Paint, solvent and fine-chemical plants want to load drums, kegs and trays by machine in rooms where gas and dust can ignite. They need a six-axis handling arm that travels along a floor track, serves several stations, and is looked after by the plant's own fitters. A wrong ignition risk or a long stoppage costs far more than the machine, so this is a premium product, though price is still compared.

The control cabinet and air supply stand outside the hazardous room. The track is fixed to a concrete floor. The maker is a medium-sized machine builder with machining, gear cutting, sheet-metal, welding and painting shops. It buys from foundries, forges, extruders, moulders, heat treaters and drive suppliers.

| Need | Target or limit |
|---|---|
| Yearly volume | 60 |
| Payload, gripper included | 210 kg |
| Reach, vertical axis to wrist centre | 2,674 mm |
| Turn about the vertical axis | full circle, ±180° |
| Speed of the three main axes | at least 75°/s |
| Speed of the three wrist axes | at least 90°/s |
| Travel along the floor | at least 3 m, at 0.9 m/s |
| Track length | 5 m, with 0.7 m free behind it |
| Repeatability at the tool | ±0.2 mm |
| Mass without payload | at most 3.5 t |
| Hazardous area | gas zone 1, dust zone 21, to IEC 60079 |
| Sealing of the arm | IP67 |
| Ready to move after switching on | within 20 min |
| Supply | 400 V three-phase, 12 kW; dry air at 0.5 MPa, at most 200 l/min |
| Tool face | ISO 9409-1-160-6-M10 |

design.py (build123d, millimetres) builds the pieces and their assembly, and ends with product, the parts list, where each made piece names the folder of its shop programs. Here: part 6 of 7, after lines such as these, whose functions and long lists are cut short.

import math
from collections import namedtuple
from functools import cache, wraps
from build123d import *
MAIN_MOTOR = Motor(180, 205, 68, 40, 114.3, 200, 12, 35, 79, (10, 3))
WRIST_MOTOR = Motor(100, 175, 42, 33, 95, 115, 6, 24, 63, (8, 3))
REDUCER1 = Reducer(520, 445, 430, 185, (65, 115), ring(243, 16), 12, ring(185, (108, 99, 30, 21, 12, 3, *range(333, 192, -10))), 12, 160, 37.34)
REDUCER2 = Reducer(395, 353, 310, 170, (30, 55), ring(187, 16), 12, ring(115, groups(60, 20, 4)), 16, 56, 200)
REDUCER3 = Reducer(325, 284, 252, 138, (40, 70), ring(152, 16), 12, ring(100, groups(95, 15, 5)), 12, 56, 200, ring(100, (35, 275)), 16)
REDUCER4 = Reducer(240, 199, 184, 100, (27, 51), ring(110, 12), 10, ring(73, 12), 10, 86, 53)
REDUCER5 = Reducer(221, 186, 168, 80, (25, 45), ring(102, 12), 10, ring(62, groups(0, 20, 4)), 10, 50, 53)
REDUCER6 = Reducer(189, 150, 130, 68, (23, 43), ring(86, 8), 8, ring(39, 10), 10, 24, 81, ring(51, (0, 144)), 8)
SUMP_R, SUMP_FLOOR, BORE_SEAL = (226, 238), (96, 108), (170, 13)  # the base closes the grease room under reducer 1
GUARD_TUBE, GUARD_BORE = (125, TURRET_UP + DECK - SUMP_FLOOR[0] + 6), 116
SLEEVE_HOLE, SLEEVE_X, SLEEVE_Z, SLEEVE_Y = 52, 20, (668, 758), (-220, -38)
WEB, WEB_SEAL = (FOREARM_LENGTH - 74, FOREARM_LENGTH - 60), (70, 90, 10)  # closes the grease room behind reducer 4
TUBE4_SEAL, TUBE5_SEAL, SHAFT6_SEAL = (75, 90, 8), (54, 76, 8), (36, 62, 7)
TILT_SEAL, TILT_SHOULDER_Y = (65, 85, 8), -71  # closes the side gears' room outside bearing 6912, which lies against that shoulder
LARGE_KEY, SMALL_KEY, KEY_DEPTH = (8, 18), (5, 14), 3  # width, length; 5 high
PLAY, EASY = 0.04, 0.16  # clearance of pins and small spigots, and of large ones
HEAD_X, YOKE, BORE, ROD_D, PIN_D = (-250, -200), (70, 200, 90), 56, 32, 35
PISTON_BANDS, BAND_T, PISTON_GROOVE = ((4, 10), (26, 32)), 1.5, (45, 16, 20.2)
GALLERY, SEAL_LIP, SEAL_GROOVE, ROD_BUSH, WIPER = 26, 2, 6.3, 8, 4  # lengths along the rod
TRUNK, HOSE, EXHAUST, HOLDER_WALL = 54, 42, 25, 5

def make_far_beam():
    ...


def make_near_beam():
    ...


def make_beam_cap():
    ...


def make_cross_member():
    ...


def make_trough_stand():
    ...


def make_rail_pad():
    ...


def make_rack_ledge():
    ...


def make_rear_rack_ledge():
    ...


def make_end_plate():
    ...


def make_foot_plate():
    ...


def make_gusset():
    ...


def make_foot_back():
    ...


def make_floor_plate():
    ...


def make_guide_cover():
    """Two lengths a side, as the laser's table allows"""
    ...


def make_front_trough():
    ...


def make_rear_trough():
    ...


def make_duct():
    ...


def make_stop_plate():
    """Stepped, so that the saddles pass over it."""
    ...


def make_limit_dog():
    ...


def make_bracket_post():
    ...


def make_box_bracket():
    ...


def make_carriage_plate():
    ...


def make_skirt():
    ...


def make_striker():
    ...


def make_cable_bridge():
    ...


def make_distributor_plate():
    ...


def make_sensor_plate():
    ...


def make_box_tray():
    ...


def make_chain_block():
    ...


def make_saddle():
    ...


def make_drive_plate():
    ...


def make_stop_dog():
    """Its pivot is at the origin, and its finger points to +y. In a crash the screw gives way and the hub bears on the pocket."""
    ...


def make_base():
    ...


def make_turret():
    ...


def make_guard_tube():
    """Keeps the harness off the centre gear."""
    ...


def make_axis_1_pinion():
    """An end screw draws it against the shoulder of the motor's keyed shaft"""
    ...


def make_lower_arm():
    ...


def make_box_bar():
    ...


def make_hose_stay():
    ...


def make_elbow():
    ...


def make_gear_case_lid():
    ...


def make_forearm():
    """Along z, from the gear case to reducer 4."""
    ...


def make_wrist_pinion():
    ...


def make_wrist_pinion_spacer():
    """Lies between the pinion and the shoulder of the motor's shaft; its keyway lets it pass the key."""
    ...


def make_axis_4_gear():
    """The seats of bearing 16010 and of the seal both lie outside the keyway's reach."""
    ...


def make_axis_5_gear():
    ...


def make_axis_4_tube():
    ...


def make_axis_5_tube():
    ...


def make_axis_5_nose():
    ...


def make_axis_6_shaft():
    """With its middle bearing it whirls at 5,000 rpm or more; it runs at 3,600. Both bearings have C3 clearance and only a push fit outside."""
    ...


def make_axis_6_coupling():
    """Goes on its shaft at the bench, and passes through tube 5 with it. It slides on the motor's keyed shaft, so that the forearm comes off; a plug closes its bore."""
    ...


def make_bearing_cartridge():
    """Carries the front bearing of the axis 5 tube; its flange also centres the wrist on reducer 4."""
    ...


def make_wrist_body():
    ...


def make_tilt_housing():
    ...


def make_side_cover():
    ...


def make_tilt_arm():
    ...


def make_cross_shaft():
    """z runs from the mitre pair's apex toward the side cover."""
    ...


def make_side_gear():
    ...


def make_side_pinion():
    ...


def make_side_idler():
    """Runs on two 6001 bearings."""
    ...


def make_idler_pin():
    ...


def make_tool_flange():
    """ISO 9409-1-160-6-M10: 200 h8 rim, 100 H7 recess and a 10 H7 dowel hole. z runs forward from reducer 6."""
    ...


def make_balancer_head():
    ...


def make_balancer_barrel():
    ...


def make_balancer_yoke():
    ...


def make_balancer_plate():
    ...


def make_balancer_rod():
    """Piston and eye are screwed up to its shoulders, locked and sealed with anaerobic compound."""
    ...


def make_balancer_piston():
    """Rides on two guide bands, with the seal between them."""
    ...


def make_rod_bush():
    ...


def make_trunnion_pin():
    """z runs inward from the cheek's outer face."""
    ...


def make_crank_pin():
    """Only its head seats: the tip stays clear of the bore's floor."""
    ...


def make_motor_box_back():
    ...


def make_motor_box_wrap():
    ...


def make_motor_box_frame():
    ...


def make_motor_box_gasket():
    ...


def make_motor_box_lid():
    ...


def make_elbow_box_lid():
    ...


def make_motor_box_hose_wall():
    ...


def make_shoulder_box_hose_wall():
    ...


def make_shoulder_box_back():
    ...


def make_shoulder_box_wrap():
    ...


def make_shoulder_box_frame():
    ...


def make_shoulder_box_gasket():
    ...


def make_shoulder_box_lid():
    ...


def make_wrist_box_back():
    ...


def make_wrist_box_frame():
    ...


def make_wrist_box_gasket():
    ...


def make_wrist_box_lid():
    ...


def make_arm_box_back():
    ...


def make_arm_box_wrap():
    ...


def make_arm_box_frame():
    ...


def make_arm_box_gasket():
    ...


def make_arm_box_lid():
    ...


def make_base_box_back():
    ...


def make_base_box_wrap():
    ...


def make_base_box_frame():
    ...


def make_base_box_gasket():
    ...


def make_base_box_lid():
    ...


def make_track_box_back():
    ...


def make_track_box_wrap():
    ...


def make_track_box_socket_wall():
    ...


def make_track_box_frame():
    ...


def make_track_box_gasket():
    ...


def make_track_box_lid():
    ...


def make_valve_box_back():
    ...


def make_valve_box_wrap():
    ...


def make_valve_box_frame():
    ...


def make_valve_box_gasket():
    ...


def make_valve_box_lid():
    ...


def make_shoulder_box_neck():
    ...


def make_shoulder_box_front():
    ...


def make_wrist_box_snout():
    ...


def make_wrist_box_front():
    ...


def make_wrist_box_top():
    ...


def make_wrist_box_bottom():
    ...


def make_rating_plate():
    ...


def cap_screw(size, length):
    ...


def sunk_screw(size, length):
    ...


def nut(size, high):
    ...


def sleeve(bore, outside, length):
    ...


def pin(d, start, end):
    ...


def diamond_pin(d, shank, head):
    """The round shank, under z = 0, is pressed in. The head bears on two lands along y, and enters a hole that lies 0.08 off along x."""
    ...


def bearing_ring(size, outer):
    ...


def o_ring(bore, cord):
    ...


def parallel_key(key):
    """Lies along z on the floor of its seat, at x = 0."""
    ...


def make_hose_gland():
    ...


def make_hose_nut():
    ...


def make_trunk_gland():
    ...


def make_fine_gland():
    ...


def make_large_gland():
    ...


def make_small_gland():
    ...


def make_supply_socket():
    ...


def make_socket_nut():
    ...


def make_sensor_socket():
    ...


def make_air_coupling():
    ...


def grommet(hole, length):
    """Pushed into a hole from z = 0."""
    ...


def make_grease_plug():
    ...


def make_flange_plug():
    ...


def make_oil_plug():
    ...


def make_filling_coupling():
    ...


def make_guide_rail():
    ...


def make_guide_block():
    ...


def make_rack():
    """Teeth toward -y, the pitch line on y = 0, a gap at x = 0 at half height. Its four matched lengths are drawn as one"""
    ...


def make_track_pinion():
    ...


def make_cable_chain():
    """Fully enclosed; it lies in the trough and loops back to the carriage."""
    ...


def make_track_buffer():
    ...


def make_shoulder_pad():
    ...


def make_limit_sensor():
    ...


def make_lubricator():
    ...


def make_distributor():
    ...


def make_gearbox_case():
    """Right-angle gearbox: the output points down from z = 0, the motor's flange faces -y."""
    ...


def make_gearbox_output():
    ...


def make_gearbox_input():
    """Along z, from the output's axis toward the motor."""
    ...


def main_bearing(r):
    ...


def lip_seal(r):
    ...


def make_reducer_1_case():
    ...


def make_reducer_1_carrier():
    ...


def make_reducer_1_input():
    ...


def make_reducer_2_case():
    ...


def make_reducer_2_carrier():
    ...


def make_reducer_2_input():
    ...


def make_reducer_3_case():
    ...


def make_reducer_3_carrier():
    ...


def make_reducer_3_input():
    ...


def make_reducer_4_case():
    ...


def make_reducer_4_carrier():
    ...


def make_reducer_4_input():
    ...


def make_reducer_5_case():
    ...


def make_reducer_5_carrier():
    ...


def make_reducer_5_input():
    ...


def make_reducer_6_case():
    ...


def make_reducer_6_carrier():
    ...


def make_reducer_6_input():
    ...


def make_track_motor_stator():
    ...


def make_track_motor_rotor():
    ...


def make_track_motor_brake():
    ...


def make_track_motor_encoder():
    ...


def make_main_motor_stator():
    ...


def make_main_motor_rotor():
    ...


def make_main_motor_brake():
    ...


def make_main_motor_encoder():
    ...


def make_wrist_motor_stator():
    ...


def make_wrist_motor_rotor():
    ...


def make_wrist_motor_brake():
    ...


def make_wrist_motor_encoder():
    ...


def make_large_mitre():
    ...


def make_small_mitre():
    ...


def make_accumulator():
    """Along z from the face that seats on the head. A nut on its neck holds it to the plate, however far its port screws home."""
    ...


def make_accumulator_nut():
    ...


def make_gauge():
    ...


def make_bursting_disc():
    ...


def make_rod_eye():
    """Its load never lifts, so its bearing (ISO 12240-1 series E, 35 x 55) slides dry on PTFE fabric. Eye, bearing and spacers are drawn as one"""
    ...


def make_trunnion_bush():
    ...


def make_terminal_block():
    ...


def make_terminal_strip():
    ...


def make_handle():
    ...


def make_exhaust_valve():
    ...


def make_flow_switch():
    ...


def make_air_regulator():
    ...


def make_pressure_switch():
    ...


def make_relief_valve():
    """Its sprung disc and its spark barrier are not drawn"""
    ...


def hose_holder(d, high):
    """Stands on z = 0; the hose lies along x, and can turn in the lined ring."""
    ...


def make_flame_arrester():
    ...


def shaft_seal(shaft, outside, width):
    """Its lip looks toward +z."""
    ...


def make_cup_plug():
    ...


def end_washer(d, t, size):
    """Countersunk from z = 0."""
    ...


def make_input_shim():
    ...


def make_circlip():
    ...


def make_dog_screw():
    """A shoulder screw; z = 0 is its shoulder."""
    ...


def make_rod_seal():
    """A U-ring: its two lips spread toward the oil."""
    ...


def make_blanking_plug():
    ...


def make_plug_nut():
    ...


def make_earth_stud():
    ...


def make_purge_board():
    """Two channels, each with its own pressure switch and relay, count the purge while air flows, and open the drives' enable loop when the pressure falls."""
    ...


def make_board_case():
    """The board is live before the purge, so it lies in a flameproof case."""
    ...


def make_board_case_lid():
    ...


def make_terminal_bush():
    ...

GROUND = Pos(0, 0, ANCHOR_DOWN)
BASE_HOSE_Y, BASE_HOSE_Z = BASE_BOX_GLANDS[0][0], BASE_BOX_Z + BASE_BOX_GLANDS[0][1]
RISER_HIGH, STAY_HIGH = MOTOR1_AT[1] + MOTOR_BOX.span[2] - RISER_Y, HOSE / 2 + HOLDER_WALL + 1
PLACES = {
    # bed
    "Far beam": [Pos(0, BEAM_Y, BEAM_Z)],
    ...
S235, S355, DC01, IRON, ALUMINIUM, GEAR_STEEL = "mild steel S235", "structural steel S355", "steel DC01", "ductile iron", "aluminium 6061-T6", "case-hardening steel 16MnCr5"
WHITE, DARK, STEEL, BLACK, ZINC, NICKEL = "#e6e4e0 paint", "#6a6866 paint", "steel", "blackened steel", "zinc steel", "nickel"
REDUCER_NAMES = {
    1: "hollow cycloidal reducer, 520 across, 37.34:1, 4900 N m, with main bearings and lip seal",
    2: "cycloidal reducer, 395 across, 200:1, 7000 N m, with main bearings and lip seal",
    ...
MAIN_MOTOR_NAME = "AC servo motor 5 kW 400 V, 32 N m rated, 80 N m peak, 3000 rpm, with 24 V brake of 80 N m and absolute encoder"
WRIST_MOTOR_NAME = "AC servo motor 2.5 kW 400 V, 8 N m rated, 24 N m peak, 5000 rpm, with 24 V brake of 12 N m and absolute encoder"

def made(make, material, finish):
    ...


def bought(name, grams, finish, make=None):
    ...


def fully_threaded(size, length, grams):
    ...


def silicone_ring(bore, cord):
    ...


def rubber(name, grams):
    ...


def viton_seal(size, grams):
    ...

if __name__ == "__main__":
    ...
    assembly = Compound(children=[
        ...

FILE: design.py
        *[GROUND * at * make_turret() for at in PLACES["Turret"]],  # Turret
        *[GROUND * at * make_guard_tube() for at in PLACES["Guard tube"]],  # Guard tube
        *[GROUND * at * shaft_seal(GUARD_TUBE[0], *BORE_SEAL) for at in PLACES["Bore seal"]],  # Bore seal
        *[GROUND * at * make_shoulder_pad() for at in PLACES["Shoulder pad"]],  # Shoulder pad
        *[GROUND * at * make_lower_arm() for at in PLACES["Lower arm"]],  # Lower arm
        *[GROUND * at * make_shoulder_pad() for at in PLACES["Elbow pad"]],  # Elbow pad
        *[GROUND * at * make_box_bar() for at in PLACES["Box bar"]],  # Box bar
        *[GROUND * at * cap_screw(10, 40) for at in PLACES["Bar screw"]],  # Bar screw
        *[GROUND * at * make_elbow() for at in PLACES["Elbow"]],  # Elbow
        *[GROUND * at * make_gear_case_lid() for at in PLACES["Gear case lid"]],  # Gear case lid
        *[GROUND * at * cap_screw(10, 30) for at in PLACES["Gear case screw"]],  # Gear case screw
        *[GROUND * at * pin(10, 0, 24) for at in PLACES["Gear case dowel"]],  # Gear case dowel
        *[GROUND * at * diamond_pin(10, 12, 12) for at in PLACES["Gear case diamond pin"]],  # Gear case diamond pin
        *[GROUND * at * make_forearm() for at in PLACES["Forearm"]],  # Forearm
        *[GROUND * at * cap_screw(12, 40) for at in PLACES["Forearm screw"]],  # Forearm screw
        *[GROUND * at * shaft_seal(*WEB_SEAL) for at in PLACES["Forearm seal"]],  # Forearm seal
        *[GROUND * at * shaft_seal(*TUBE4_SEAL) for at in PLACES["Tube 4 seal"]],  # Tube 4 seal
        *[GROUND * at * shaft_seal(*TUBE5_SEAL) for at in PLACES["Tube 5 seal"]],  # Tube 5 seal
        *[GROUND * at * shaft_seal(*SHAFT6_SEAL) for at in PLACES["Shaft 6 seal"]],  # Shaft 6 seal
        *[GROUND * at * make_cup_plug() for at in PLACES["Coupling plug"]],  # Coupling plug
        *[GROUND * at * shaft_seal(*TILT_SEAL) for at in PLACES["Tilt seal"]],  # Tilt seal
        *[GROUND * at * make_wrist_body() for at in PLACES["Wrist body"]],  # Wrist body
        *[GROUND * at * make_tilt_housing() for at in PLACES["Tilt housing"]],  # Tilt housing
        *[GROUND * at * make_side_cover() for at in PLACES["Side cover"]],  # Side cover
        *[GROUND * at * cap_screw(5, 12) for at in PLACES["Side cover screw"]],  # Side cover screw
        *[GROUND * at * make_tilt_arm() for at in PLACES["Tilt arm"]],  # Tilt arm
        *[GROUND * at * cap_screw(16, 50) for at in PLACES["Tilt arm screw"]],  # Tilt arm screw
        *[GROUND * at * pin(8, 0, 22) for at in PLACES["Tilt arm dowel"]],  # Tilt arm dowel
        *[GROUND * at * diamond_pin(8, 11, 11) for at in PLACES["Tilt arm diamond pin"]],  # Tilt arm diamond pin
        *[GROUND * at * make_tool_flange() for at in PLACES["Tool flange"]],  # Tool flange
        *[GROUND * at * make_flange_plug() for at in PLACES["Flange plug"]],  # Flange plug
        *[GROUND * at * make_grease_plug() for at in PLACES["Grease plug"]],  # Grease plug
        *[GROUND * at * make_reducer_1_case() for at in PLACES["Reducer 1 case"]],  # Reducer 1 case
        *[GROUND * at * make_reducer_1_carrier() for at in PLACES["Reducer 1 carrier"]],  # Reducer 1 carrier
        *[GROUND * at * make_reducer_1_input() for at in PLACES["Reducer 1 input"]],  # Reducer 1 input
        *[GROUND * at * main_bearing(REDUCER1) for at in PLACES["Reducer 1 main bearing"]],  # Reducer 1 main bearing
        *[GROUND * at * lip_seal(REDUCER1) for at in PLACES["Reducer 1 lip seal"]],  # Reducer 1 lip seal
        *[GROUND * at * o_ring(REDUCER1.pilot - 4.8, 3) for at in PLACES["Reducer 1 case ring"]],  # Reducer 1 case ring
        *[GROUND * at * o_ring(REDUCER1.carrier - 12, 3) for at in PLACES["Reducer 1 face ring"]],  # Reducer 1 face ring
        *[GROUND * at * cap_screw(12, 65) for at in PLACES["Reducer 1 case screw"]],  # Reducer 1 case screw
        *[GROUND * at * cap_screw(12, 70) for at in PLACES["Reducer 1 output screw"]],  # Reducer 1 output screw
        *[GROUND * at * make_reducer_2_case() for at in PLACES["Reducer 2 case"]],  # Reducer 2 case
        *[GROUND * at * make_reducer_2_carrier() for at in PLACES["Reducer 2 carrier"]],  # Reducer 2 carrier
        *[GROUND * at * make_reducer_2_input() for at in PLACES["Reducer 2 input"]],  # Reducer 2 input
        *[GROUND * at * main_bearing(REDUCER2) for at in PLACES["Reducer 2 main bearing"]],  # Reducer 2 main bearing
        *[GROUND * at * lip_seal(REDUCER2) for at in PLACES["Reducer 2 lip seal"]],  # Reducer 2 lip seal
        *[GROUND * at * o_ring(REDUCER2.pilot - 4.8, 3) for at in PLACES["Reducer 2 case ring"]],  # Reducer 2 case ring
        *[GROUND * at * o_ring(REDUCER2.carrier - 12, 3) for at in PLACES["Reducer 2 face ring"]],  # Reducer 2 face ring
        *[GROUND * at * cap_screw(12, 45) for at in PLACES["Reducer 2 case screw"]],  # Reducer 2 case screw
        *[GROUND * at * cap_screw(16, 60) for at in PLACES["Reducer 2 output screw"]],  # Reducer 2 output screw
        *[GROUND * at * make_reducer_3_case() for at in PLACES["Reducer 3 case"]],  # Reducer 3 case
        *[GROUND * at * make_reducer_3_carrier() for at in PLACES["Reducer 3 carrier"]],  # Reducer 3 carrier
        *[GROUND * at * make_reducer_3_input() for at in PLACES["Reducer 3 input"]],  # Reducer 3 input
        *[GROUND * at * main_bearing(REDUCER3) for at in PLACES["Reducer 3 main bearing"]],  # Reducer 3 main bearing
        *[GROUND * at * lip_seal(REDUCER3) for at in PLACES["Reducer 3 lip seal"]],  # Reducer 3 lip seal
        *[GROUND * at * o_ring(REDUCER3.pilot - 4.8, 3) for at in PLACES["Reducer 3 case ring"]],  # Reducer 3 case ring
        *[GROUND * at * o_ring(REDUCER3.carrier - 12, 3) for at in PLACES["Reducer 3 face ring"]],  # Reducer 3 face ring
        *[GROUND * at * cap_screw(12, 50) for at in PLACES["Reducer 3 case screw"]],  # Reducer 3 case screw
        *[GROUND * at * cap_screw(12, 65) for at in PLACES["Reducer 3 output screw"]],  # Reducer 3 output screw
        *[GROUND * at * diamond_pin(16, 22, 23) for at in PLACES["Reducer 3 dowel"]],  # Reducer 3 dowel
        *[GROUND * at * make_reducer_4_case() for at in PLACES["Reducer 4 case"]],  # Reducer 4 case
        *[GROUND * at * make_reducer_4_carrier() for at in PLACES["Reducer 4 carrier"]],  # Reducer 4 carrier
        *[GROUND * at * make_reducer_4_input() for at in PLACES["Reducer 4 input"]],  # Reducer 4 input
        *[GROUND * at * main_bearing(REDUCER4) for at in PLACES["Reducer 4 main bearing"]],  # Reducer 4 main bearing
        *[GROUND * at * lip_seal(REDUCER4) for at in PLACES["Reducer 4 lip seal"]],  # Reducer 4 lip seal
        *[GROUND * at * o_ring(REDUCER4.pilot - 4.8, 3) for at in PLACES["Reducer 4 case ring"]],  # Reducer 4 case ring
        *[GROUND * at * o_ring(REDUCER4.carrier - 12, 3) for at in PLACES["Reducer 4 face ring"]],  # Reducer 4 face ring
        *[GROUND * at * cap_screw(10, 40) for at in PLACES["Reducer 4 case screw"]],  # Reducer 4 case screw
        *[GROUND * at * cap_screw(10, 40) for at in PLACES["Reducer 4 output screw"]],  # Reducer 4 output screw
        *[GROUND * at * make_reducer_5_case() for at in PLACES["Reducer 5 case"]],  # Reducer 5 case
        *[GROUND * at * make_reducer_5_carrier() for at in PLACES["Reducer 5 carrier"]],  # Reducer 5 carrier
        *[GROUND * at * make_reducer_5_input() for at in PLACES["Reducer 5 input"]],  # Reducer 5 input
        *[GROUND * at * main_bearing(REDUCER5) for at in PLACES["Reducer 5 main bearing"]],  # Reducer 5 main bearing
        *[GROUND * at * lip_seal(REDUCER5) for at in PLACES["Reducer 5 lip seal"]],  # Reducer 5 lip seal
        *[GROUND * at * o_ring(REDUCER5.pilot - 4.8, 3) for at in PLACES["Reducer 5 case ring"]],  # Reducer 5 case ring
        *[GROUND * at * o_ring(REDUCER5.carrier - 12, 3) for at in PLACES["Reducer 5 face ring"]],  # Reducer 5 face ring
        *[GROUND * at * cap_screw(10, 35) for at in PLACES["Reducer 5 case screw"]],  # Reducer 5 case screw
        *[GROUND * at * cap_screw(10, 30) for at in PLACES["Reducer 5 output screw"]],  # Reducer 5 output screw
        *[GROUND * at * make_reducer_6_case() for at in PLACES["Reducer 6 case"]],  # Reducer 6 case
        *[GROUND * at * make_reducer_6_carrier() for at in PLACES["Reducer 6 carrier"]],  # Reducer 6 carrier
        *[GROUND * at * make_reducer_6_input() for at in PLACES["Reducer 6 input"]],  # Reducer 6 input
        *[GROUND * at * main_bearing(REDUCER6) for at in PLACES["Reducer 6 main bearing"]],  # Reducer 6 main bearing
        *[GROUND * at * lip_seal(REDUCER6) for at in PLACES["Reducer 6 lip seal"]],  # Reducer 6 lip seal
        *[GROUND * at * o_ring(REDUCER6.pilot - 4.8, 3) for at in PLACES["Reducer 6 case ring"]],  # Reducer 6 case ring
        *[GROUND * at * o_ring(REDUCER6.carrier - 12, 3) for at in PLACES["Reducer 6 face ring"]],  # Reducer 6 face ring
        *[GROUND * at * cap_screw(8, 30) for at in PLACES["Reducer 6 case screw"]],  # Reducer 6 case screw
        *[GROUND * at * cap_screw(10, 25) for at in PLACES["Reducer 6 output screw"]],  # Reducer 6 output screw
        *[GROUND * at * diamond_pin(8, 11, 11) for at in PLACES["Reducer 6 dowel"]],  # Reducer 6 dowel
        *[GROUND * at * make_main_motor_stator() for at in PLACES["Main motor stator"]],  # Main motor stator
        *[GROUND * at * make_wrist_motor_stator() for at in PLACES["Wrist motor stator"]],  # Wrist motor stator
        *[GROUND * at * make_main_motor_rotor() for at in PLACES["Main motor rotor"]],  # Main motor rotor
        *[GROUND * at * make_wrist_motor_rotor() for at in PLACES["Wrist motor rotor"]],  # Wrist motor rotor
        *[GROUND * at * make_main_motor_brake() for at in PLACES["Main motor brake"]],  # Main motor brake
        *[GROUND * at * make_wrist_motor_brake() for at in PLACES["Wrist motor brake"]],  # Wrist motor brake
        *[GROUND * at * make_main_motor_encoder() for at in PLACES["Main motor encoder"]],  # Main motor encoder
        *[GROUND * at * make_wrist_motor_encoder() for at in PLACES["Wrist motor encoder"]],  # Wrist motor encoder
        *[GROUND * at * o_ring(MAIN_MOTOR.pilot - 3.2, 2) for at in PLACES["Main motor ring"]],  # Main motor ring
        *[GROUND * at * o_ring(WRIST_MOTOR.pilot - 3.2, 2) for at in PLACES["Wrist motor ring"]],  # Wrist motor ring
        *[GROUND * at * cap_screw(12, 40) for at in PLACES["Motor 1 screw"]],  # Motor 1 screw
        *[GROUND * at * cap_screw(12, 40) for at in PLACES["Motor 2 screw"]],  # Motor 2 screw
        *[GROUND * at * cap_screw(12, 40) for at in PLACES["Motor 3 screw"]],  # Motor 3 screw
        *[GROUND * at * cap_screw(6, 35) for at in PLACES["Wrist motor screw"]],  # Wrist motor screw
        *[GROUND * at * sunk_screw(5, 12) for at in PLACES["Box back screw"]],  # Box back screw
        *[GROUND * at * make_axis_1_pinion() for at in PLACES["Axis 1 pinion"]],  # Axis 1 pinion
        *[GROUND * at * end_washer(43, 8, 12) for at in PLACES["Axis 1 washer"]],  # Axis 1 washer
        *[GROUND * at * sunk_screw(12, 30) for at in PLACES["Axis 1 end screw"]],  # Axis 1 end screw
        *[GROUND * at * make_wrist_pinion() for at in PLACES["Wrist pinion"]],  # Wrist pinion
        *[GROUND * at * make_wrist_pinion_spacer() for at in PLACES["Wrist pinion spacer"]],  # Wrist pinion spacer
        *[GROUND * at * end_washer(32, 5, 8) for at in PLACES["Wrist pinion washer"]],  # Wrist pinion washer
        *[GROUND * at * sunk_screw(8, 35) for at in PLACES["Wrist pinion screw"]],  # Wrist pinion screw
        *[GROUND * at * make_axis_4_gear() for at in PLACES["Axis 4 gear"]],  # Axis 4 gear
        *[GROUND * at * make_axis_4_tube() for at in PLACES["Axis 4 tube"]],  # Axis 4 tube
        *[GROUND * at * make_axis_5_gear() for at in PLACES["Axis 5 gear"]],  # Axis 5 gear
        *[GROUND * at * make_axis_5_tube() for at in PLACES["Axis 5 tube"]],  # Axis 5 tube
        *[GROUND * at * make_axis_5_nose() for at in PLACES["Axis 5 nose"]],  # Axis 5 nose
        *[GROUND * at * make_axis_6_coupling() for at in PLACES["Axis 6 coupling"]],  # Axis 6 coupling
        *[GROUND * at * make_axis_6_shaft() for at in PLACES["Axis 6 shaft"]],  # Axis 6 shaft
        *[GROUND * at * sleeve(17.1, 24, 2) for at in PLACES["Mitre shim"]],  # Mitre shim
        *[GROUND * at * make_input_shim() for at in PLACES["Input shim"]],  # Input shim
        *[GROUND * at * make_bearing_cartridge() for at in PLACES["Bearing cartridge"]],  # Bearing cartridge
        *[GROUND * at * make_cross_shaft() for at in PLACES["Cross shaft"]],  # Cross shaft
        *[GROUND * at * make_side_gear() for at in PLACES["Side gear"]],  # Side gear
        *[GROUND * at * make_side_pinion() for at in PLACES["Side pinion"]],  # Side pinion
        *[GROUND * at * end_washer(24, 3, 5) for at in PLACES["Side washer"]],  # Side washer
        *[GROUND * at * sunk_screw(5, 12) for at in PLACES["Side screw"]],  # Side screw
        *[GROUND * at * make_side_idler() for at in PLACES["Side idler"]],  # Side idler
        *[GROUND * at * make_idler_pin() for at in PLACES["Idler pin"]],  # Idler pin
        *[GROUND * at * sleeve(12.1, 16, 5) for at in PLACES["Idler spacer"]],  # Idler spacer
        *[GROUND * at * bearing_ring((12, 28, 8), False) for at in PLACES["Idler bearing inner"]],  # Idler bearing inner
        *[GROUND * at * bearing_ring((12, 28, 8), True) for at in PLACES["Idler bearing outer"]],  # Idler bearing outer
        *[GROUND * at * make_large_mitre() for at in PLACES["Large mitre"]],  # Large mitre
        *[GROUND * at * make_small_mitre() for at in PLACES["Small mitre"]],  # Small mitre
        *[GROUND * at * parallel_key(LARGE_KEY) for at in PLACES["Large key"]],  # Large key
        *[GROUND * at * parallel_key(SMALL_KEY) for at in PLACES["Small key"]],  # Small key
        *[GROUND * at * bearing_ring((70, 110, 20), False) for at in PLACES["Tube 4 bearing inner"]],  # Tube 4 bearing inner
        *[GROUND * at * bearing_ring((70, 110, 20), True) for at in PLACES["Tube 4 bearing outer"]],  # Tube 4 bearing outer
        *[GROUND * at * bearing_ring((50, 80, 10), False) for at in PLACES["Tube 5 rear bearing inner"]],  # Tube 5 rear bearing inner
        *[GROUND * at * bearing_ring((50, 80, 10), True) for at in PLACES["Tube 5 rear bearing outer"]],  # Tube 5 rear bearing outer
        *[GROUND * at * bearing_ring((50, 80, 16), False) for at in PLACES["Tube 5 front bearing inner"]],  # Tube 5 front bearing inner
        *[GROUND * at * bearing_ring((50, 80, 16), True) for at in PLACES["Tube 5 front bearing outer"]],  # Tube 5 front bearing outer
        *[GROUND * at * bearing_ring((20, 32, 7), False) for at in PLACES["Shaft 6 bearing inner"]],  # Shaft 6 bearing inner
        *[GROUND * at * bearing_ring((20, 32, 7), True) for at in PLACES["Shaft 6 bearing outer"]],  # Shaft 6 bearing outer
        *[GROUND * at * bearing_ring((25, 42, 9), False) for at in PLACES["Shaft 6 middle bearing inner"]],  # Shaft 6 middle bearing inner
        *[GROUND * at * bearing_ring((25, 42, 9), True) for at in PLACES["Shaft 6 middle bearing outer"]],  # Shaft 6 middle bearing outer
        *[GROUND * at * bearing_ring((60, 85, 13), False) for at in PLACES["Tilt bearing inner"]],  # Tilt bearing inner
        *[GROUND * at * bearing_ring((60, 85, 13), True) for at in PLACES["Tilt bearing outer"]],  # Tilt bearing outer
        *[GROUND * at * bearing_ring((17, 40, 12), False) for at in PLACES["Cross shaft bearing inner"]],  # Cross shaft bearing inner
        *[GROUND * at * bearing_ring((17, 40, 12), True) for at in PLACES["Cross shaft bearing outer"]],  # Cross shaft bearing outer
        *[GROUND * at * sleeve(17.1, 22, 9) for at in PLACES["Inner spacer"]],  # Inner spacer
        *[GROUND * at * sleeve(34, 39.9, 9) for at in PLACES["Outer spacer"]],  # Outer spacer
        *[GROUND * at * make_circlip() for at in PLACES["Circlip"]],  # Circlip
        *[GROUND * at * make_balancer_head() for at in PLACES["Balancer head"]],  # Balancer head

        *[GROUND * at * make_balancer_barrel() for at in PLACES["Balancer barrel"]],  # Balancer barrel
        *[GROUND * at * make_balancer_yoke() for at in PLACES["Balancer yoke"]],  # Balancer yoke
        *[GROUND * at * make_balancer_plate() for at in PLACES["Balancer plate"]],  # Balancer plate
        *[GROUND * at * make_accumulator() for at in PLACES["Accumulator"]],  # Accumulator
        *[GROUND * at * o_ring(32, 3) for at in PLACES["Accumulator ring"]],  # Accumulator ring
        *[GROUND * at * cap_screw(12, 220) for at in PLACES["Tie screw"]],  # Tie screw
        *[GROUND * at * make_accumulator_nut() for at in PLACES["Accumulator nut"]],  # Accumulator nut
        *[GROUND * at * make_filling_coupling() for at in PLACES["Filling coupling"]],  # Filling coupling
        *[GROUND * at * make_oil_plug() for at in PLACES["Oil plug"]],  # Oil plug
        *[GROUND * at * make_gauge() for at in PLACES["Pressure gauge"]],  # Pressure gauge
        *[GROUND * at * make_bursting_disc() for at in PLACES["Bursting disc"]],  # Bursting disc
        *[GROUND * at * make_rod_bush() for at in PLACES["Rod bush"]],  # Rod bush
        *[GROUND * at * make_rod_seal() for at in PLACES["Rod seal"]],  # Rod seal
        *[GROUND * at * shaft_seal(ROD_D, 40, WIPER) for at in PLACES["Rod wiper"]],  # Rod wiper
        *[GROUND * at * o_ring(60, 3) for at in PLACES["Barrel ring"]],  # Barrel ring
        *[GROUND * at * make_balancer_rod() for at in PLACES["Balancer rod"]],  # Balancer rod
        *[GROUND * at * make_balancer_piston() for at in PLACES["Balancer piston"]],  # Balancer piston
        *[GROUND * at * o_ring(PISTON_GROOVE[0] - 0.5, 3.5) for at in PLACES["Piston ring"]],  # Piston ring
        *[GROUND * at * sleeve(BORE - 5.2, BORE, 4) for at in PLACES["Piston seal"]],  # Piston seal
        *[GROUND * at * sleeve(BORE - 2 * BAND_T, BORE - PLAY, 5.8) for at in PLACES["Guide band"]],  # Guide band
        *[GROUND * at * make_rod_eye() for at in PLACES["Rod eye"]],  # Rod eye
        *[GROUND * at * make_trunnion_bush() for at in PLACES["Trunnion bush"]],  # Trunnion bush
        *[GROUND * at * make_trunnion_pin() for at in PLACES["Trunnion pin"]],  # Trunnion pin
        *[GROUND * at * cap_screw(8, 20) for at in PLACES["Trunnion screw"]],  # Trunnion screw
        *[GROUND * at * make_crank_pin() for at in PLACES["Crank pin"]],  # Crank pin
        *[GROUND * at * cap_screw(6, 16) for at in PLACES["Crank pin screw"]],  # Crank pin screw
        *[GROUND * at * make_motor_box_back() for at in PLACES["Motor box back"]],  # Motor box back
        *[GROUND * at * make_motor_box_wrap() for at in PLACES["Motor box wrap"]],  # Motor box wrap
        *[GROUND * at * make_motor_box_hose_wall() for at in PLACES["Motor box hose wall"]],  # Motor box hose wall
        *[GROUND * at * make_motor_box_frame() for at in PLACES["Motor box frame"]],  # Motor box frame
        *[GROUND * at * make_motor_box_gasket() for at in PLACES["Motor box gasket"]],  # Motor box gasket
        *[GROUND * at * make_motor_box_lid() for at in PLACES["Motor box lid"]],  # Motor box lid
        *[GROUND * at * make_elbow_box_lid() for at in PLACES["Elbow box lid"]],  # Elbow box lid
        *[GROUND * at * sunk_screw(5, 12) for at in PLACES["Motor box screw"]],  # Motor box screw
        *[GROUND * at * make_shoulder_box_back() for at in PLACES["Shoulder box back"]],  # Shoulder box back
        *[GROUND * at * make_shoulder_box_wrap() for at in PLACES["Shoulder box wrap"]],  # Shoulder box wrap
        *[GROUND * at * make_shoulder_box_hose_wall() for at in PLACES["Shoulder box hose wall"]],  # Shoulder box hose wall
        *[GROUND * at * make_shoulder_box_frame() for at in PLACES["Shoulder box frame"]],  # Shoulder box frame
        *[GROUND * at * make_shoulder_box_gasket() for at in PLACES["Shoulder box gasket"]],  # Shoulder box gasket
        *[GROUND * at * make_shoulder_box_lid() for at in PLACES["Shoulder box lid"]],  # Shoulder box lid
        *[GROUND * at * sunk_screw(5, 12) for at in PLACES["Shoulder box screw"]],  # Shoulder box screw
        *[GROUND * at * make_wrist_box_back() for at in PLACES["Wrist box back"]],  # Wrist box back
        *[GROUND * at * make_wrist_box_frame() for at in PLACES["Wrist box frame"]],  # Wrist box frame
        *[GROUND * at * make_wrist_box_gasket() for at in PLACES["Wrist box gasket"]],  # Wrist box gasket
        *[GROUND * at * make_wrist_box_lid() for at in PLACES["Wrist box lid"]],  # Wrist box lid
        *[GROUND * at * sunk_screw(5, 12) for at in PLACES["Wrist box screw"]],  # Wrist box screw
        *[GROUND * at * make_arm_box_back() for at in PLACES["Arm box back"]],  # Arm box back
        *[GROUND * at * make_arm_box_wrap() for at in PLACES["Arm box wrap"]],  # Arm box wrap
        *[GROUND * at * make_arm_box_frame() for at in PLACES["Arm box frame"]],  # Arm box frame
        *[GROUND * at * make_arm_box_gasket() for at in PLACES["Arm box gasket"]],  # Arm box gasket
        *[GROUND * at * make_arm_box_lid() for at in PLACES["Arm box lid"]],  # Arm box lid
        *[GROUND * at * sunk_screw(5, 12) for at in PLACES["Arm box screw"]],  # Arm box screw
        *[GROUND * at * make_base_box_back() for at in PLACES["Base box back"]],  # Base box back
        *[GROUND * at * make_base_box_wrap() for at in PLACES["Base box wrap"]],  # Base box wrap
        *[GROUND * at * make_base_box_frame() for at in PLACES["Base box frame"]],  # Base box frame
        *[GROUND * at * make_base_box_gasket() for at in PLACES["Base box gasket"]],  # Base box gasket
        *[GROUND * at * make_base_box_lid() for at in PLACES["Base box lid"]],  # Base box lid
        *[GROUND * at * sunk_screw(5, 12) for at in PLACES["Base box screw"]],  # Base box screw
        *[GROUND * at * make_track_box_back() for at in PLACES["Track box back"]],  # Track box back
        *[GROUND * at * make_track_box_wrap() for at in PLACES["Track box wrap"]],  # Track box wrap
        *[GROUND * at * make_track_box_socket_wall() for at in PLACES["Track box socket wall"]],  # Track box socket wall
        *[GROUND * at * make_track_box_frame() for at in PLACES["Track box frame"]],  # Track box frame
        *[GROUND * at * make_track_box_gasket() for at in PLACES["Track box gasket"]],  # Track box gasket
        *[GROUND * at * make_track_box_lid() for at in PLACES["Track box lid"]],  # Track box lid
        *[GROUND * at * sunk_screw(5, 12) for at in PLACES["Track box screw"]],  # Track box screw
        *[GROUND * at * make_valve_box_back() for at in PLACES["Valve box back"]],  # Valve box back
        *[GROUND * at * make_valve_box_wrap() for at in PLACES["Valve box wrap"]],  # Valve box wrap
        *[GROUND * at * make_valve_box_frame() for at in PLACES["Valve box frame"]],  # Valve box frame
        *[GROUND * at * make_valve_box_gasket() for at in PLACES["Valve box gasket"]],  # Valve box gasket
        *[GROUND * at * make_valve_box_lid() for at in PLACES["Valve box lid"]],  # Valve box lid
        *[GROUND * at * sunk_screw(5, 12) for at in PLACES["Valve box screw"]],  # Valve box screw
        *[GROUND * at * make_shoulder_box_neck() for at in PLACES["Shoulder box neck"]],  # Shoulder box neck
        *[GROUND * at * make_shoulder_box_front() for at in PLACES["Shoulder box front"]],  # Shoulder box front
        *[GROUND * at * make_wrist_box_snout() for at in PLACES["Wrist box snout"]],  # Wrist box snout
        *[GROUND * at * make_wrist_box_front() for at in PLACES["Wrist box front"]],  # Wrist box front
        *[GROUND * at * make_wrist_box_top() for at in PLACES["Wrist box top"]],  # Wrist box top
        *[GROUND * at * make_wrist_box_bottom() for at in PLACES["Wrist box bottom"]],  # Wrist box bottom
        *[GROUND * at * make_blanking_plug() for at in PLACES["Blanking plug"]],  # Blanking plug
        *[GROUND * at * make_plug_nut() for at in PLACES["Plug nut"]],  # Plug nut
        *[GROUND * at * make_rating_plate() for at in PLACES["Rating plate"]],  # Rating plate
        *[GROUND * at * make_earth_stud() for at in PLACES["Earth stud"]],  # Earth stud
        *[GROUND * at * nut(8, 6.8) for at in PLACES["Earth nut"]],  # Earth nut
        *[GROUND * at * cap_screw(8, 16) for at in PLACES["Base box bolt"]],  # Base box bolt
        *[GROUND * at * cap_screw(8, 20) for at in PLACES["Arm box bolt"]],  # Arm box bolt
        *[GROUND * at * cap_screw(8, 20) for at in PLACES["Track box bolt"]],  # Track box bolt
        *[GROUND * at * nut(8, 6.8) for at in PLACES["Track box nut"]],  # Track box nut
        *[GROUND * at * cap_screw(8, 16) for at in PLACES["Valve box bolt"]],  # Valve box bolt
        *[GROUND * at * make_handle() for at in PLACES["Handle"]],  # Handle
        *[GROUND * at * make_terminal_block() for at in PLACES["Terminal block"]],  # Terminal block
        *[GROUND * at * make_terminal_strip() for at in PLACES["Terminal strip"]],  # Terminal strip
        *[GROUND * at * make_terminal_bush() for at in PLACES["Terminal bush"]],  # Terminal bush
        *[GROUND * at * cap_screw(4, 12) for at in PLACES["Terminal screw"]],  # Terminal screw
        *[GROUND * at * make_earth_stud() for at in PLACES["Box earth stud"]],  # Box earth stud
        *[GROUND * at * nut(8, 6.8) for at in PLACES["Box earth nut"]],  # Box earth nut
        *[GROUND * at * make_trunk_gland() for at in PLACES["Motor box gland"]],  # Motor box gland
        *[GROUND * at * make_hose_gland() for at in PLACES["Shoulder box gland"]],  # Shoulder box gland
        *[GROUND * at * make_trunk_gland() for at in PLACES["Shoulder wall gland"]],  # Shoulder wall gland
        *[GROUND * at * make_hose_gland() for at in PLACES["Elbow box gland"]],  # Elbow box gland
        *[GROUND * at * make_trunk_gland() for at in PLACES["Elbow wall gland"]],  # Elbow wall gland
        *[GROUND * at * make_hose_gland() for at in PLACES["Wrist box gland"]],  # Wrist box gland
        *[GROUND * at * make_large_gland() for at in PLACES["Wrist box small gland"]],  # Wrist box small gland
        *[GROUND * at * make_hose_gland() for at in PLACES["Arm box gland"]],  # Arm box gland
        *[GROUND * at * make_trunk_gland() for at in PLACES["Base hose gland"]],  # Base hose gland
        *[GROUND * at * make_hose_nut() for at in PLACES["Hose nut"]],  # Hose nut
        *[GROUND * at * make_socket_nut() for at in PLACES["Trunk nut"]],  # Trunk nut
        *[GROUND * at * make_socket_nut() for at in PLACES["Power nut"]],  # Power nut
        *[GROUND * at * make_hose_nut() for at in PLACES["Signal nut"]],  # Signal nut
        *[GROUND * at * hose_holder(TRUNK, BASE_HOSE_Z) for at in PLACES["Base hose holder"]],  # Base hose holder
        *[GROUND * at * hose_holder(TRUNK, RISER_HIGH) for at in PLACES["Riser holder"]],  # Riser holder
        *[GROUND * at * make_hose_stay() for at in PLACES["Hose stay"]],  # Hose stay
        *[GROUND * at * cap_screw(8, 16) for at in PLACES["Stay screw"]],  # Stay screw
        *[GROUND * at * hose_holder(HOSE, STAY_HIGH) for at in PLACES["Stay holder"]],  # Stay holder
        *[GROUND * at * grommet(SLEEVE_HOLE, 20) for at in PLACES["Arm sleeve"]],  # Arm sleeve
        *[GROUND * at * grommet(GUARD_BORE, 20) for at in PLACES["Bore sleeve"]],  # Bore sleeve
        *[GROUND * at * make_trunk_gland() for at in PLACES["Base box gland"]],  # Base box gland
        *[GROUND * at * make_small_gland() for at in PLACES["Base box small gland"]],  # Base box small gland
        *[GROUND * at * make_trunk_gland() for at in PLACES["Track box gland"]],  # Track box gland
        *[GROUND * at * make_small_gland() for at in PLACES["Track box small gland"]],  # Track box small gland
        *[GROUND * at * make_hose_gland() for at in PLACES["Signal gland"]],  # Signal gland
        *[GROUND * at * make_fine_gland() for at in PLACES["Fine gland"]],  # Fine gland
        *[GROUND * at * make_large_gland() for at in PLACES["Valve box gland"]],  # Valve box gland
        *[GROUND * at * make_flame_arrester() for at in PLACES["Flame arrester"]],  # Flame arrester
        *[GROUND * at * make_flame_arrester() for at in PLACES["Regulator breather"]],  # Regulator breather
        *[GROUND * at * make_relief_valve() for at in PLACES["Relief valve"]],  # Relief valve
        *[GROUND * at * make_supply_socket() for at in PLACES["Supply socket"]],  # Supply socket
        *[GROUND * at * make_supply_socket() for at in PLACES["Signal socket"]],  # Signal socket
        *[GROUND * at * make_socket_nut() for at in PLACES["Socket nut"]],  # Socket nut
        *[GROUND * at * make_sensor_socket() for at in PLACES["Sensor socket"]],  # Sensor socket
        *[GROUND * at * make_air_coupling() for at in PLACES["Air coupling"]],  # Air coupling
        *[GROUND * at * make_exhaust_valve() for at in PLACES["Exhaust valve"]],  # Exhaust valve
        *[GROUND * at * make_pressure_switch() for at in PLACES["Pressure switch"]],  # Pressure switch
        *[GROUND * at * make_flow_switch() for at in PLACES["Flow switch"]],  # Flow switch
        *[GROUND * at * make_air_regulator() for at in PLACES["Air regulator"]],  # Air regulator
        *[GROUND * at * make_terminal_bush() for at in PLACES["Device bush"]],  # Device bush
        *[GROUND * at * cap_screw(4, 10) for at in PLACES["Device screw"]],  # Device screw
        *[GROUND * at * make_purge_board() for at in PLACES["Purge board"]],  # Purge board
        *[GROUND * at * make_board_case() for at in PLACES["Board case"]],  # Board case
        *[GROUND * at * make_board_case_lid() for at in PLACES["Board case lid"]],  # Board case lid
        *[GROUND * at * cap_screw(6, 20) for at in PLACES["Board case screw"]],  # Board case screw
        *[GROUND * at * make_small_gland() for at in PLACES["Board case gland"]],  # Board case gland
        *[GROUND * at * make_terminal_bush() for at in PLACES["Board case bush"]],  # Board case bush
        *[GROUND * at * cap_screw(4, 12) for at in PLACES["Board case bolt"]],  # Board case bolt
        *[GROUND * at * cap_screw(3, 6) for at in PLACES["Board screw"]],  # Board screw
    ])

    product = {
        "name": "Explosion-proof arm on a floor track",
        "yearly": 60,
        "pieces": {
            "Far beam": made(make_far_beam, S235, WHITE),
            "Near beam": made(make_near_beam, S235, WHITE),
            "Beam cap": made(make_beam_cap, S235, WHITE),
            "Cross member": made(make_cross_member, S235, WHITE),
            "Trough stand": made(make_trough_stand, S235, WHITE),
            "Rail pad": made(make_rail_pad, S235, WHITE),
            "Rack ledge": made(make_rack_ledge, S235, WHITE),
            "Rear rack ledge": made(make_rear_rack_ledge, S235, WHITE),
            "Foot plate": made(make_foot_plate, S235, WHITE),
            "Gusset": made(make_gusset, S235, WHITE),
            "Foot back": made(make_foot_back, S235, WHITE),
            "Floor plate": made(make_floor_plate, S235, WHITE),
            "Levelling screw": fully_threaded(20, 120, 330),
            "Levelling nut": {"bought": "ISO4032 M20", "finish": ZINC},
            "Holding screw": fully_threaded(16, 130, 220),
            "Holding nut": {"bought": "ISO4032 M16", "finish": ZINC},
            "Anchor": {"bought": "ROD M16x130", "finish": ZINC, "hosted": True},
            "Anchor nut": {"bought": "ISO4032 M16", "finish": ZINC},
            "End plate": made(make_end_plate, S235, WHITE),
            "End plate screw": {"bought": "ISO10642 M12x35", "finish": BLACK},
            "Front trough": made(make_front_trough, S235, WHITE),
            "Rear trough": made(make_rear_trough, S235, WHITE),
            "Duct": made(make_duct, S235, WHITE),
            "Stop plate": made(make_stop_plate, S355, WHITE),
            "Track buffer": bought("antistatic cellular polyurethane buffer 100 x 150 with M12 stud, 2 kJ", 800, "#dcd8ce plastic", make_track_buffer),
            "Limit dog": made(make_limit_dog, S235, WHITE),
            "Guide rail": bought("low roller guide rail size 45 x 2480", 22600, STEEL, make_guide_rail),
            "Rail screw": {"bought": "ISO4762 M12x40", "finish": ZINC},
            "Rack": bought("helical rack module 3, 29 x 29, four matched lengths of 1000, hardened and ground", 22400, STEEL, make_rack),
            "Rack screw": {"bought": "ISO4762 M8x35", "finish": ZINC},
            "Ledge screw": {"bought": "ISO7380 M8x12", "finish": BLACK},
            "Guide cover": made(make_guide_cover, DC01, DARK),
            "Cover screw": {"bought": "ISO7380 M5x10", "finish": DARK},
            "Bracket post": made(make_bracket_post, S235, WHITE),
            "Box bracket": made(make_box_bracket, S235, WHITE),
            "Cable chain": bought("enclosed steel cable chain 124 x 66 with shelf and dividers, bend radius 125", 22000, "#d4d4d4 paint", make_cable_chain),
            "Chain screw": {"bought": "ISO4762 M6x16", "finish": ZINC},
            "Chain nut": {"bought": "ISO4032 M6", "finish": ZINC},
            "Feed grommet": rubber("push-in grommet for a 48 hole, 13 long", 6),
            "Carriage plate": made(make_carriage_plate, S235, WHITE),
            "Skirt": made(make_skirt, S235, WHITE),
            "Striker": made(make_striker, S355, WHITE),
            "Cable bridge": made(make_cable_bridge, S235, WHITE),
            "Lead grommet": rubber("push-in grommet for a 24 hole, 30 long", 6),
            "Distributor plate": made(make_distributor_plate, S235, WHITE),
            "Sensor plate": made(make_sensor_plate, S235, WHITE),
            "Box tray": made(make_box_tray, S235, WHITE),
            "Chain block": made(make_chain_block, S235, WHITE),
            "Chain end screw": {"bought": "ISO4762 M6x16", "finish": ZINC},
            "Saddle": made(make_saddle, IRON, WHITE),
            "Saddle screw": {"bought": "ISO4762 M16x80 10.9", "finish": ZINC},
            "Guide block": bought("long low roller guide block size 45, six M10, 115 kN dynamic, 256 kN static, 6.9 kN m in roll", 3200, STEEL, make_guide_block),
            "Block screw": {"bought": "ISO10642 M10x35", "finish": BLACK},
            "Drive plate": made(make_drive_plate, S235, WHITE),
            "Drive plate screw": {"bought": "ISO4762 M10x30", "finish": BLACK},
            "Gearbox case": bought("right-angle planetary gearbox 15:1, 400 N m", 19000, WHITE, make_gearbox_case),
            "Gearbox output": bought("right-angle planetary gearbox 15:1, 400 N m", 5000, STEEL, make_gearbox_output),
            "Gearbox input": bought("right-angle planetary gearbox 15:1, 400 N m", 1000, STEEL, make_gearbox_input),
            "Gearbox screw": {"bought": "ISO10642 M10x25", "finish": ZINC},
            "Track pinion": bought("helical pinion module 3, 30 teeth, hardened and ground", 1500, STEEL, make_track_pinion),
            "Pinion washer": bought("shaft end washer 13 x 50 x 6", 85, ZINC),
            "Pinion screw": {"bought": "ISO4762 M12x25", "finish": ZINC},
            "Track motor stator": bought("flameproof AC servo motor 3 kW 400 V, 9.5 N m at 3000 rpm, with 24 V brake of 16 N m and absolute encoder", 19000, "#5c5a58 paint", make_track_motor_stator),
            "Track motor rotor": bought("flameproof AC servo motor 3 kW 400 V, 9.5 N m at 3000 rpm, with 24 V brake of 16 N m and absolute encoder", 6000, STEEL, make_track_motor_rotor),
            "Track motor brake": bought("flameproof AC servo motor 3 kW 400 V, 9.5 N m at 3000 rpm, with 24 V brake of 16 N m and absolute encoder", 4500, "#5c5a58 paint", make_track_motor_brake),
            "Track motor encoder": bought("flameproof AC servo motor 3 kW 400 V, 9.5 N m at 3000 rpm, with 24 V brake of 16 N m and absolute encoder", 2500, "#5c5a58 paint", make_track_motor_encoder),
            "Track motor screw": {"bought": "ISO4762 M10x35", "finish": BLACK},
            "Track motor gland": bought("Ex cable gland M20 x 1.5", 60, NICKEL, make_small_gland),
            "Lubricator": bought("Ex grease lubricator 24 V, 500 cm3", 1900, WHITE, make_lubricator),
            "Lubricator screw": {"bought": "ISO4762 M6x20", "finish": ZINC},
            "Distributor": bought("progressive grease distributor, 7 outlets", 700, STEEL, make_distributor),
            "Distributor screw": {"bought": "ISO4762 M5x35", "finish": ZINC},
            "Limit sensor": bought("intrinsically safe inductive sensor M18 x 1 with lock nut, 8 V, 8 mm range", 50, NICKEL, make_limit_sensor),
            "Sensor junction": bought("intrinsically safe junction box with glands, two sensors to one line", 90, "#3a5f9e plastic"),
            "Junction screw": {"bought": "ISO4762 M4x10", "finish": ZINC},
            "Base": made(make_base, IRON, WHITE),
            "Base screw": {"bought": "ISO4762 M20x55", "finish": BLACK},
            "Base dowel": {"bought": "ISO2338 16x50"},
            "Base diamond pin": bought("hardened diamond dowel pin 16 x 45, shank m6", 58, STEEL),
            "Stop dog": made(make_stop_dog, S355, WHITE),
            "Dog screw": bought("shoulder screw ISO 7379 12 x 30, M10", 50, BLACK, make_dog_screw),
            "Dog shim": bought("shim pack DIN 988 12 x 18, 1.8 thick, made up to suit the cast floor", 2, STEEL),
            "Turret": made(make_turret, IRON, WHITE),
            "Guard tube": made(make_guard_tube, S355, BLACK),
            "Bore seal": rubber("shaft seal 125 x 170 x 13", 230),
            "Shoulder pad": bought("polyurethane stop pad 40 x 24 with M10 stud", 60, "#cfcac2 plastic", make_shoulder_pad),
            "Lower arm": made(make_lower_arm, IRON, WHITE),
            "Elbow pad": bought("polyurethane stop pad 40 x 24 with M10 stud", 60, "#cfcac2 plastic", make_shoulder_pad),
            "Box bar": made(make_box_bar, ALUMINIUM, WHITE),
            "Bar screw": {"bought": "ISO4762 M10x40", "finish": ZINC},
            "Elbow": made(make_elbow, IRON, WHITE),
            "Gear case lid": made(make_gear_case_lid, S235, WHITE),
            "Gear case screw": {"bought": "ISO4762 M10x30", "finish": ZINC},
            "Gear case dowel": {"bought": "ISO2338 10x24"},
            "Gear case diamond pin": bought("hardened diamond dowel pin 10 x 24, shank m6", 12, STEEL),
            "Forearm": made(make_forearm, IRON, WHITE),
            "Forearm screw": {"bought": "ISO4762 M12x40", "finish": ZINC},
            "Forearm seal": viton_seal(WEB_SEAL, 45),
            "Tube 4 seal": viton_seal(TUBE4_SEAL, 30),
            "Tube 5 seal": viton_seal(TUBE5_SEAL, 33),
            "Shaft 6 seal": viton_seal(SHAFT6_SEAL, 26),
            "Coupling plug": bought("steel cup plug 17", 4, ZINC),
            "Tilt seal": viton_seal(TILT_SEAL, 32),
            "Wrist body": made(make_wrist_body, IRON, WHITE),
            "Tilt housing": made(make_tilt_housing, IRON, WHITE),
            "Side cover": made(make_side_cover, ALUMINIUM, WHITE),
            "Side cover screw": {"bought": "ISO4762 M5x12", "finish": ZINC},
            "Tilt arm": made(make_tilt_arm, IRON, WHITE),
            "Tilt arm screw": {"bought": "ISO4762 M16x50 12.9", "finish": ZINC},
            "Tilt arm dowel": {"bought": "ISO2338 8x22"},
            "Tilt arm diamond pin": bought("hardened diamond dowel pin 8 x 22, shank m6", 7, STEEL),
            "Tool flange": made(make_tool_flange, "alloy steel 42CrMo4", "nickel"),
            "Flange plug": bought("taper plug DIN 906 M16 x 1.5", 13, ZINC, make_flange_plug),
            "Grease plug": bought("taper plug DIN 906 M10 x 1", 4, ZINC, make_grease_plug),
            "Reducer 1 case": bought(REDUCER_NAMES[1], 62000, BLACK),
            "Reducer 1 carrier": bought(REDUCER_NAMES[1], 62000, STEEL, make_reducer_1_carrier),
            "Reducer 1 input": bought(REDUCER_NAMES[1], 12000, STEEL),
            "Reducer 1 main bearing": bought(REDUCER_NAMES[1], 5000, STEEL),
            "Reducer 1 lip seal": bought(REDUCER_NAMES[1], 140, "black rubber"),
            "Reducer 1 case ring": silicone_ring(REDUCER1.pilot - 4.8, 3),
            "Reducer 1 face ring": silicone_ring(REDUCER1.carrier - 12, 3),
            "Reducer 1 case screw": {"bought": "ISO4762 M12x65 12.9", "finish": ZINC},
            "Reducer 1 output screw": {"bought": "ISO4762 M12x70 12.9", "finish": ZINC},
            "Reducer 2 case": bought(REDUCER_NAMES[2], 39000, BLACK),
            "Reducer 2 carrier": bought(REDUCER_NAMES[2], 56000, STEEL, make_reducer_2_carrier),
            "Reducer 2 input": bought(REDUCER_NAMES[2], 2000, STEEL),
            "Reducer 2 main bearing": bought(REDUCER_NAMES[2], 2300, STEEL),
            "Reducer 2 lip seal": bought(REDUCER_NAMES[2], 120, "black rubber"),
            "Reducer 2 case ring": silicone_ring(REDUCER2.pilot - 4.8, 3),
            "Reducer 2 face ring": silicone_ring(REDUCER2.carrier - 12, 3),
            "Reducer 2 case screw": {"bought": "ISO4762 M12x45 12.9", "finish": ZINC},
            "Reducer 2 output screw": {"bought": "ISO4762 M16x60 12.9", "finish": ZINC},
            "Reducer 3 case": bought(REDUCER_NAMES[3], 22000, BLACK),
            "Reducer 3 carrier": bought(REDUCER_NAMES[3], 30000, STEEL, make_reducer_3_carrier),
            "Reducer 3 input": bought(REDUCER_NAMES[3], 2000, STEEL),
            "Reducer 3 main bearing": bought(REDUCER_NAMES[3], 1250, STEEL),
            "Reducer 3 lip seal": bought(REDUCER_NAMES[3], 100, "black rubber"),
            "Reducer 3 case ring": silicone_ring(REDUCER3.pilot - 4.8, 3),
            "Reducer 3 face ring": silicone_ring(REDUCER3.carrier - 12, 3),
            "Reducer 3 case screw": {"bought": "ISO4762 M12x50 12.9", "finish": ZINC},
            "Reducer 3 output screw": {"bought": "ISO4762 M12x65 12.9", "finish": ZINC},
            "Reducer 3 dowel": bought("hardened diamond dowel pin 16 x 45, shank m6", 58, STEEL),
            "Reducer 4 case": bought(REDUCER_NAMES[4], 7500, WHITE),
            "Reducer 4 carrier": bought(REDUCER_NAMES[4], 9000, STEEL, make_reducer_4_carrier),
            "Reducer 4 input": bought(REDUCER_NAMES[4], 1300, STEEL),
            "Reducer 4 main bearing": bought(REDUCER_NAMES[4], 470, STEEL),
            "Reducer 4 lip seal": bought(REDUCER_NAMES[4], 80, "black rubber"),
            "Reducer 4 case ring": silicone_ring(REDUCER4.pilot - 4.8, 3),
            "Reducer 4 face ring": silicone_ring(REDUCER4.carrier - 12, 3),
            "Reducer 4 case screw": {"bought": "ISO4762 M10x40 12.9", "finish": BLACK},
            "Reducer 4 output screw": {"bought": "ISO4762 M10x40 12.9", "finish": ZINC},
            "Reducer 5 case": bought(REDUCER_NAMES[5], 5000, WHITE),
            "Reducer 5 carrier": bought(REDUCER_NAMES[5], 7000, STEEL, make_reducer_5_carrier),
            "Reducer 5 input": bought(REDUCER_NAMES[5], 900, STEEL),
            "Reducer 5 main bearing": bought(REDUCER_NAMES[5], 350, STEEL),
            "Reducer 5 lip seal": bought(REDUCER_NAMES[5], 60, "black rubber"),
            "Reducer 5 case ring": silicone_ring(REDUCER5.pilot - 4.8, 3),
            "Reducer 5 face ring": silicone_ring(REDUCER5.carrier - 12, 3),
            "Reducer 5 case screw": {"bought": "ISO4762 M10x35 12.9", "finish": BLACK},
            "Reducer 5 output screw": {"bought": "ISO4762 M10x30 12.9", "finish": ZINC},
            "Reducer 6 case": bought(REDUCER_NAMES[6], 3800, WHITE),
            "Reducer 6 carrier": bought(REDUCER_NAMES[6], 4500, STEEL, make_reducer_6_carrier),
            "Reducer 6 input": bought(REDUCER_NAMES[6], 300, STEEL),
            "Reducer 6 main bearing": bought(REDUCER_NAMES[6], 170, STEEL),
            "Reducer 6 lip seal": bought(REDUCER_NAMES[6], 40, "black rubber"),
            "Reducer 6 case ring": silicone_ring(REDUCER6.pilot - 4.8, 3),
            "Reducer 6 face ring": silicone_ring(REDUCER6.carrier - 12, 3),
            "Reducer 6 case screw": {"bought": "ISO4762 M8x30 12.9", "finish": BLACK},
            "Reducer 6 output screw": {"bought": "ISO4762 M10x25 12.9", "finish": ZINC},
            "Reducer 6 dowel": bought("hardened diamond dowel pin 8 x 22, shank m6", 7, STEEL),
            "Main motor stator": bought(MAIN_MOTOR_NAME, 14500, "black paint"),
            "Wrist motor stator": bought(WRIST_MOTOR_NAME, 5200, "black paint"),
            "Main motor rotor": bought(MAIN_MOTOR_NAME, 6500, STEEL, make_main_motor_rotor),
            "Wrist motor rotor": bought(WRIST_MOTOR_NAME, 2000, STEEL, make_wrist_motor_rotor),
            "Main motor brake": bought(MAIN_MOTOR_NAME, 4300, "black paint"),
            "Wrist motor brake": bought(WRIST_MOTOR_NAME, 1200, "black paint"),
            "Main motor encoder": bought(MAIN_MOTOR_NAME, 500, "#b5261e plastic"),
            "Wrist motor encoder": bought(WRIST_MOTOR_NAME, 300, "#b5261e plastic"),
            "Main motor ring": silicone_ring(MAIN_MOTOR.pilot - 3.2, 2),
            "Wrist motor ring": silicone_ring(WRIST_MOTOR.pilot - 3.2, 2),
            "Motor 1 screw": {"bought": "ISO4762 M12x40", "finish": ZINC},
            "Motor 2 screw": {"bought": "ISO4762 M12x40", "finish": ZINC},
            "Motor 3 screw": {"bought": "ISO4762 M12x40", "finish": ZINC},
            "Wrist motor screw": {"bought": "ISO4762 M6x35", "finish": ZINC},
            "Box back screw": {"bought": "ISO10642 M5x12", "finish": ZINC},
            "Axis 1 pinion": made(make_axis_1_pinion, GEAR_STEEL, STEEL),
            "Axis 1 washer": bought("countersunk shaft end washer 43 x 8 for M12", 75, ZINC),
            "Axis 1 end screw": {"bought": "ISO10642 M12x30", "finish": BLACK},
            "Wrist pinion": made(make_wrist_pinion, GEAR_STEEL, STEEL),
            "Wrist pinion spacer": made(make_wrist_pinion_spacer, "steel C45", STEEL),
            "Wrist pinion washer": bought("countersunk shaft end washer 32 x 5 for M8", 26, ZINC),
            "Wrist pinion screw": {"bought": "ISO10642 M8x35", "finish": BLACK},
            "Axis 4 gear": made(make_axis_4_gear, GEAR_STEEL, STEEL),
            "Axis 4 tube": made(make_axis_4_tube, "alloy steel 42CrMo4", BLACK),
            "Axis 5 gear": made(make_axis_5_gear, GEAR_STEEL, STEEL),
            "Axis 5 tube": made(make_axis_5_tube, "alloy steel 42CrMo4", BLACK),
            "Axis 5 nose": made(make_axis_5_nose, "alloy steel 42CrMo4", STEEL),
            "Axis 6 coupling": made(make_axis_6_coupling, "alloy steel 42CrMo4", STEEL),
            "Axis 6 shaft": made(make_axis_6_shaft, "alloy steel 42CrMo4", STEEL),
            "Mitre shim": bought("shim pack DIN 988 17 x 24 x 2", 4, STEEL),
            "Input shim": bought("keywayed arbor shim pack 17 x 24 x 2", 3, STEEL),
            "Bearing cartridge": made(make_bearing_cartridge, "steel C45", STEEL),
            "Cross shaft": made(make_cross_shaft, "alloy steel 42CrMo4", STEEL),
            "Side gear": made(make_side_gear, GEAR_STEEL, STEEL),
            "Side pinion": made(make_side_pinion, GEAR_STEEL, STEEL),
            "Side washer": bought("countersunk shaft end washer 24 x 3 for M5", 9, ZINC),
            "Side screw": {"bought": "ISO10642 M5x12", "finish": BLACK},
            "Side idler": made(make_side_idler, GEAR_STEEL, STEEL),
            "Idler pin": made(make_idler_pin, "alloy steel 42CrMo4", STEEL),
            "Idler spacer": bought("steel spacer sleeve 12 x 16 x 5", 3, STEEL),
            "Idler bearing inner": bought("sealed ball bearing 6001 C4, 12 x 28 x 8", 9, STEEL),
            "Idler bearing outer": bought("sealed ball bearing 6001 C4, 12 x 28 x 8", 13, STEEL),
            "Large mitre": bought("hardened mitre gear module 2.5, 34 teeth", 480, STEEL, make_large_mitre),
            "Small mitre": bought("hardened mitre gear module 2, 24 teeth", 150, STEEL, make_small_mitre),
            "Large key": bought("parallel key DIN 6885 8 x 5 x 18", 5, STEEL),
            "Small key": bought("parallel key DIN 6885 5 x 5 x 14", 3, STEEL),
            "Tube 4 bearing inner": bought("sealed ball bearing 6014 C3, 70 x 110 x 20", 240, STEEL),
            "Tube 4 bearing outer": bought("sealed ball bearing 6014 C3, 70 x 110 x 20", 360, STEEL),
            "Tube 5 rear bearing inner": bought("ball bearing 16010 C3, 50 x 80 x 10", 70, STEEL),
            "Tube 5 rear bearing outer": bought("ball bearing 16010 C3, 50 x 80 x 10", 110, STEEL),
            "Tube 5 front bearing inner": bought("sealed ball bearing 6010 C3, 50 x 80 x 16", 104, STEEL),
            "Tube 5 front bearing outer": bought("sealed ball bearing 6010 C3, 50 x 80 x 16", 156, STEEL),
            "Shaft 6 bearing inner": bought("sealed ball bearing 6804 C3, 20 x 32 x 7", 7, STEEL),

            "Shaft 6 bearing outer": bought("sealed ball bearing 6804 C3, 20 x 32 x 7", 11, STEEL),
            "Shaft 6 middle bearing inner": bought("sealed ball bearing 6905 C3, 25 x 42 x 9", 17, STEEL),
            "Shaft 6 middle bearing outer": bought("sealed ball bearing 6905 C3, 25 x 42 x 9", 25, STEEL),
            "Tilt bearing inner": bought("sealed ball bearing 6912, 60 x 85 x 13", 76, STEEL),
            "Tilt bearing outer": bought("sealed ball bearing 6912, 60 x 85 x 13", 114, STEEL),
            "Cross shaft bearing inner": {"bought": "BEARING 6203"},
            "Cross shaft bearing outer": {"bought": "BEARING 6203"},
            "Inner spacer": bought("steel spacer sleeve 17 x 22 x 9", 11, STEEL),
            "Outer spacer": bought("steel spacer sleeve 34 x 40 x 9", 24, STEEL),
            "Circlip": {**bought("circlip DIN 472 40 x 1.75", 5, BLACK), "material": "spring steel", "flexible": True},
            "Balancer head": made(make_balancer_head, S355, WHITE),
            "Balancer barrel": made(make_balancer_barrel, S355, WHITE),
            "Balancer yoke": made(make_balancer_yoke, S355, WHITE),
            "Balancer plate": made(make_balancer_plate, S355, WHITE),
            "Accumulator": bought("nitrogen piston accumulator 1.5 l, 400 bar, with M22 x 1.5 port, M28 x 1.5 neck and gas valve", 12000, WHITE, make_accumulator),
            "Accumulator ring": {"bought": "ORING 32x3", "material": "rubber NBR"},
            "Tie screw": {"bought": "ISO4762 M12x220", "finish": ZINC},
            "Accumulator nut": bought("lock nut M28 x 1.5", 65, ZINC, make_accumulator_nut),
            "Filling coupling": bought("hydraulic filling coupling M20 x 1.5 with check valve, seal and cap, 400 bar", 95, ZINC, make_filling_coupling),
            "Oil plug": bought("taper plug DIN 906 M20 x 1.5", 28, ZINC, make_oil_plug),
            "Pressure gauge": bought("glycerine-filled pressure gauge 40, 400 bar, M14 x 1.5 with seal", 110, STEEL, make_gauge),
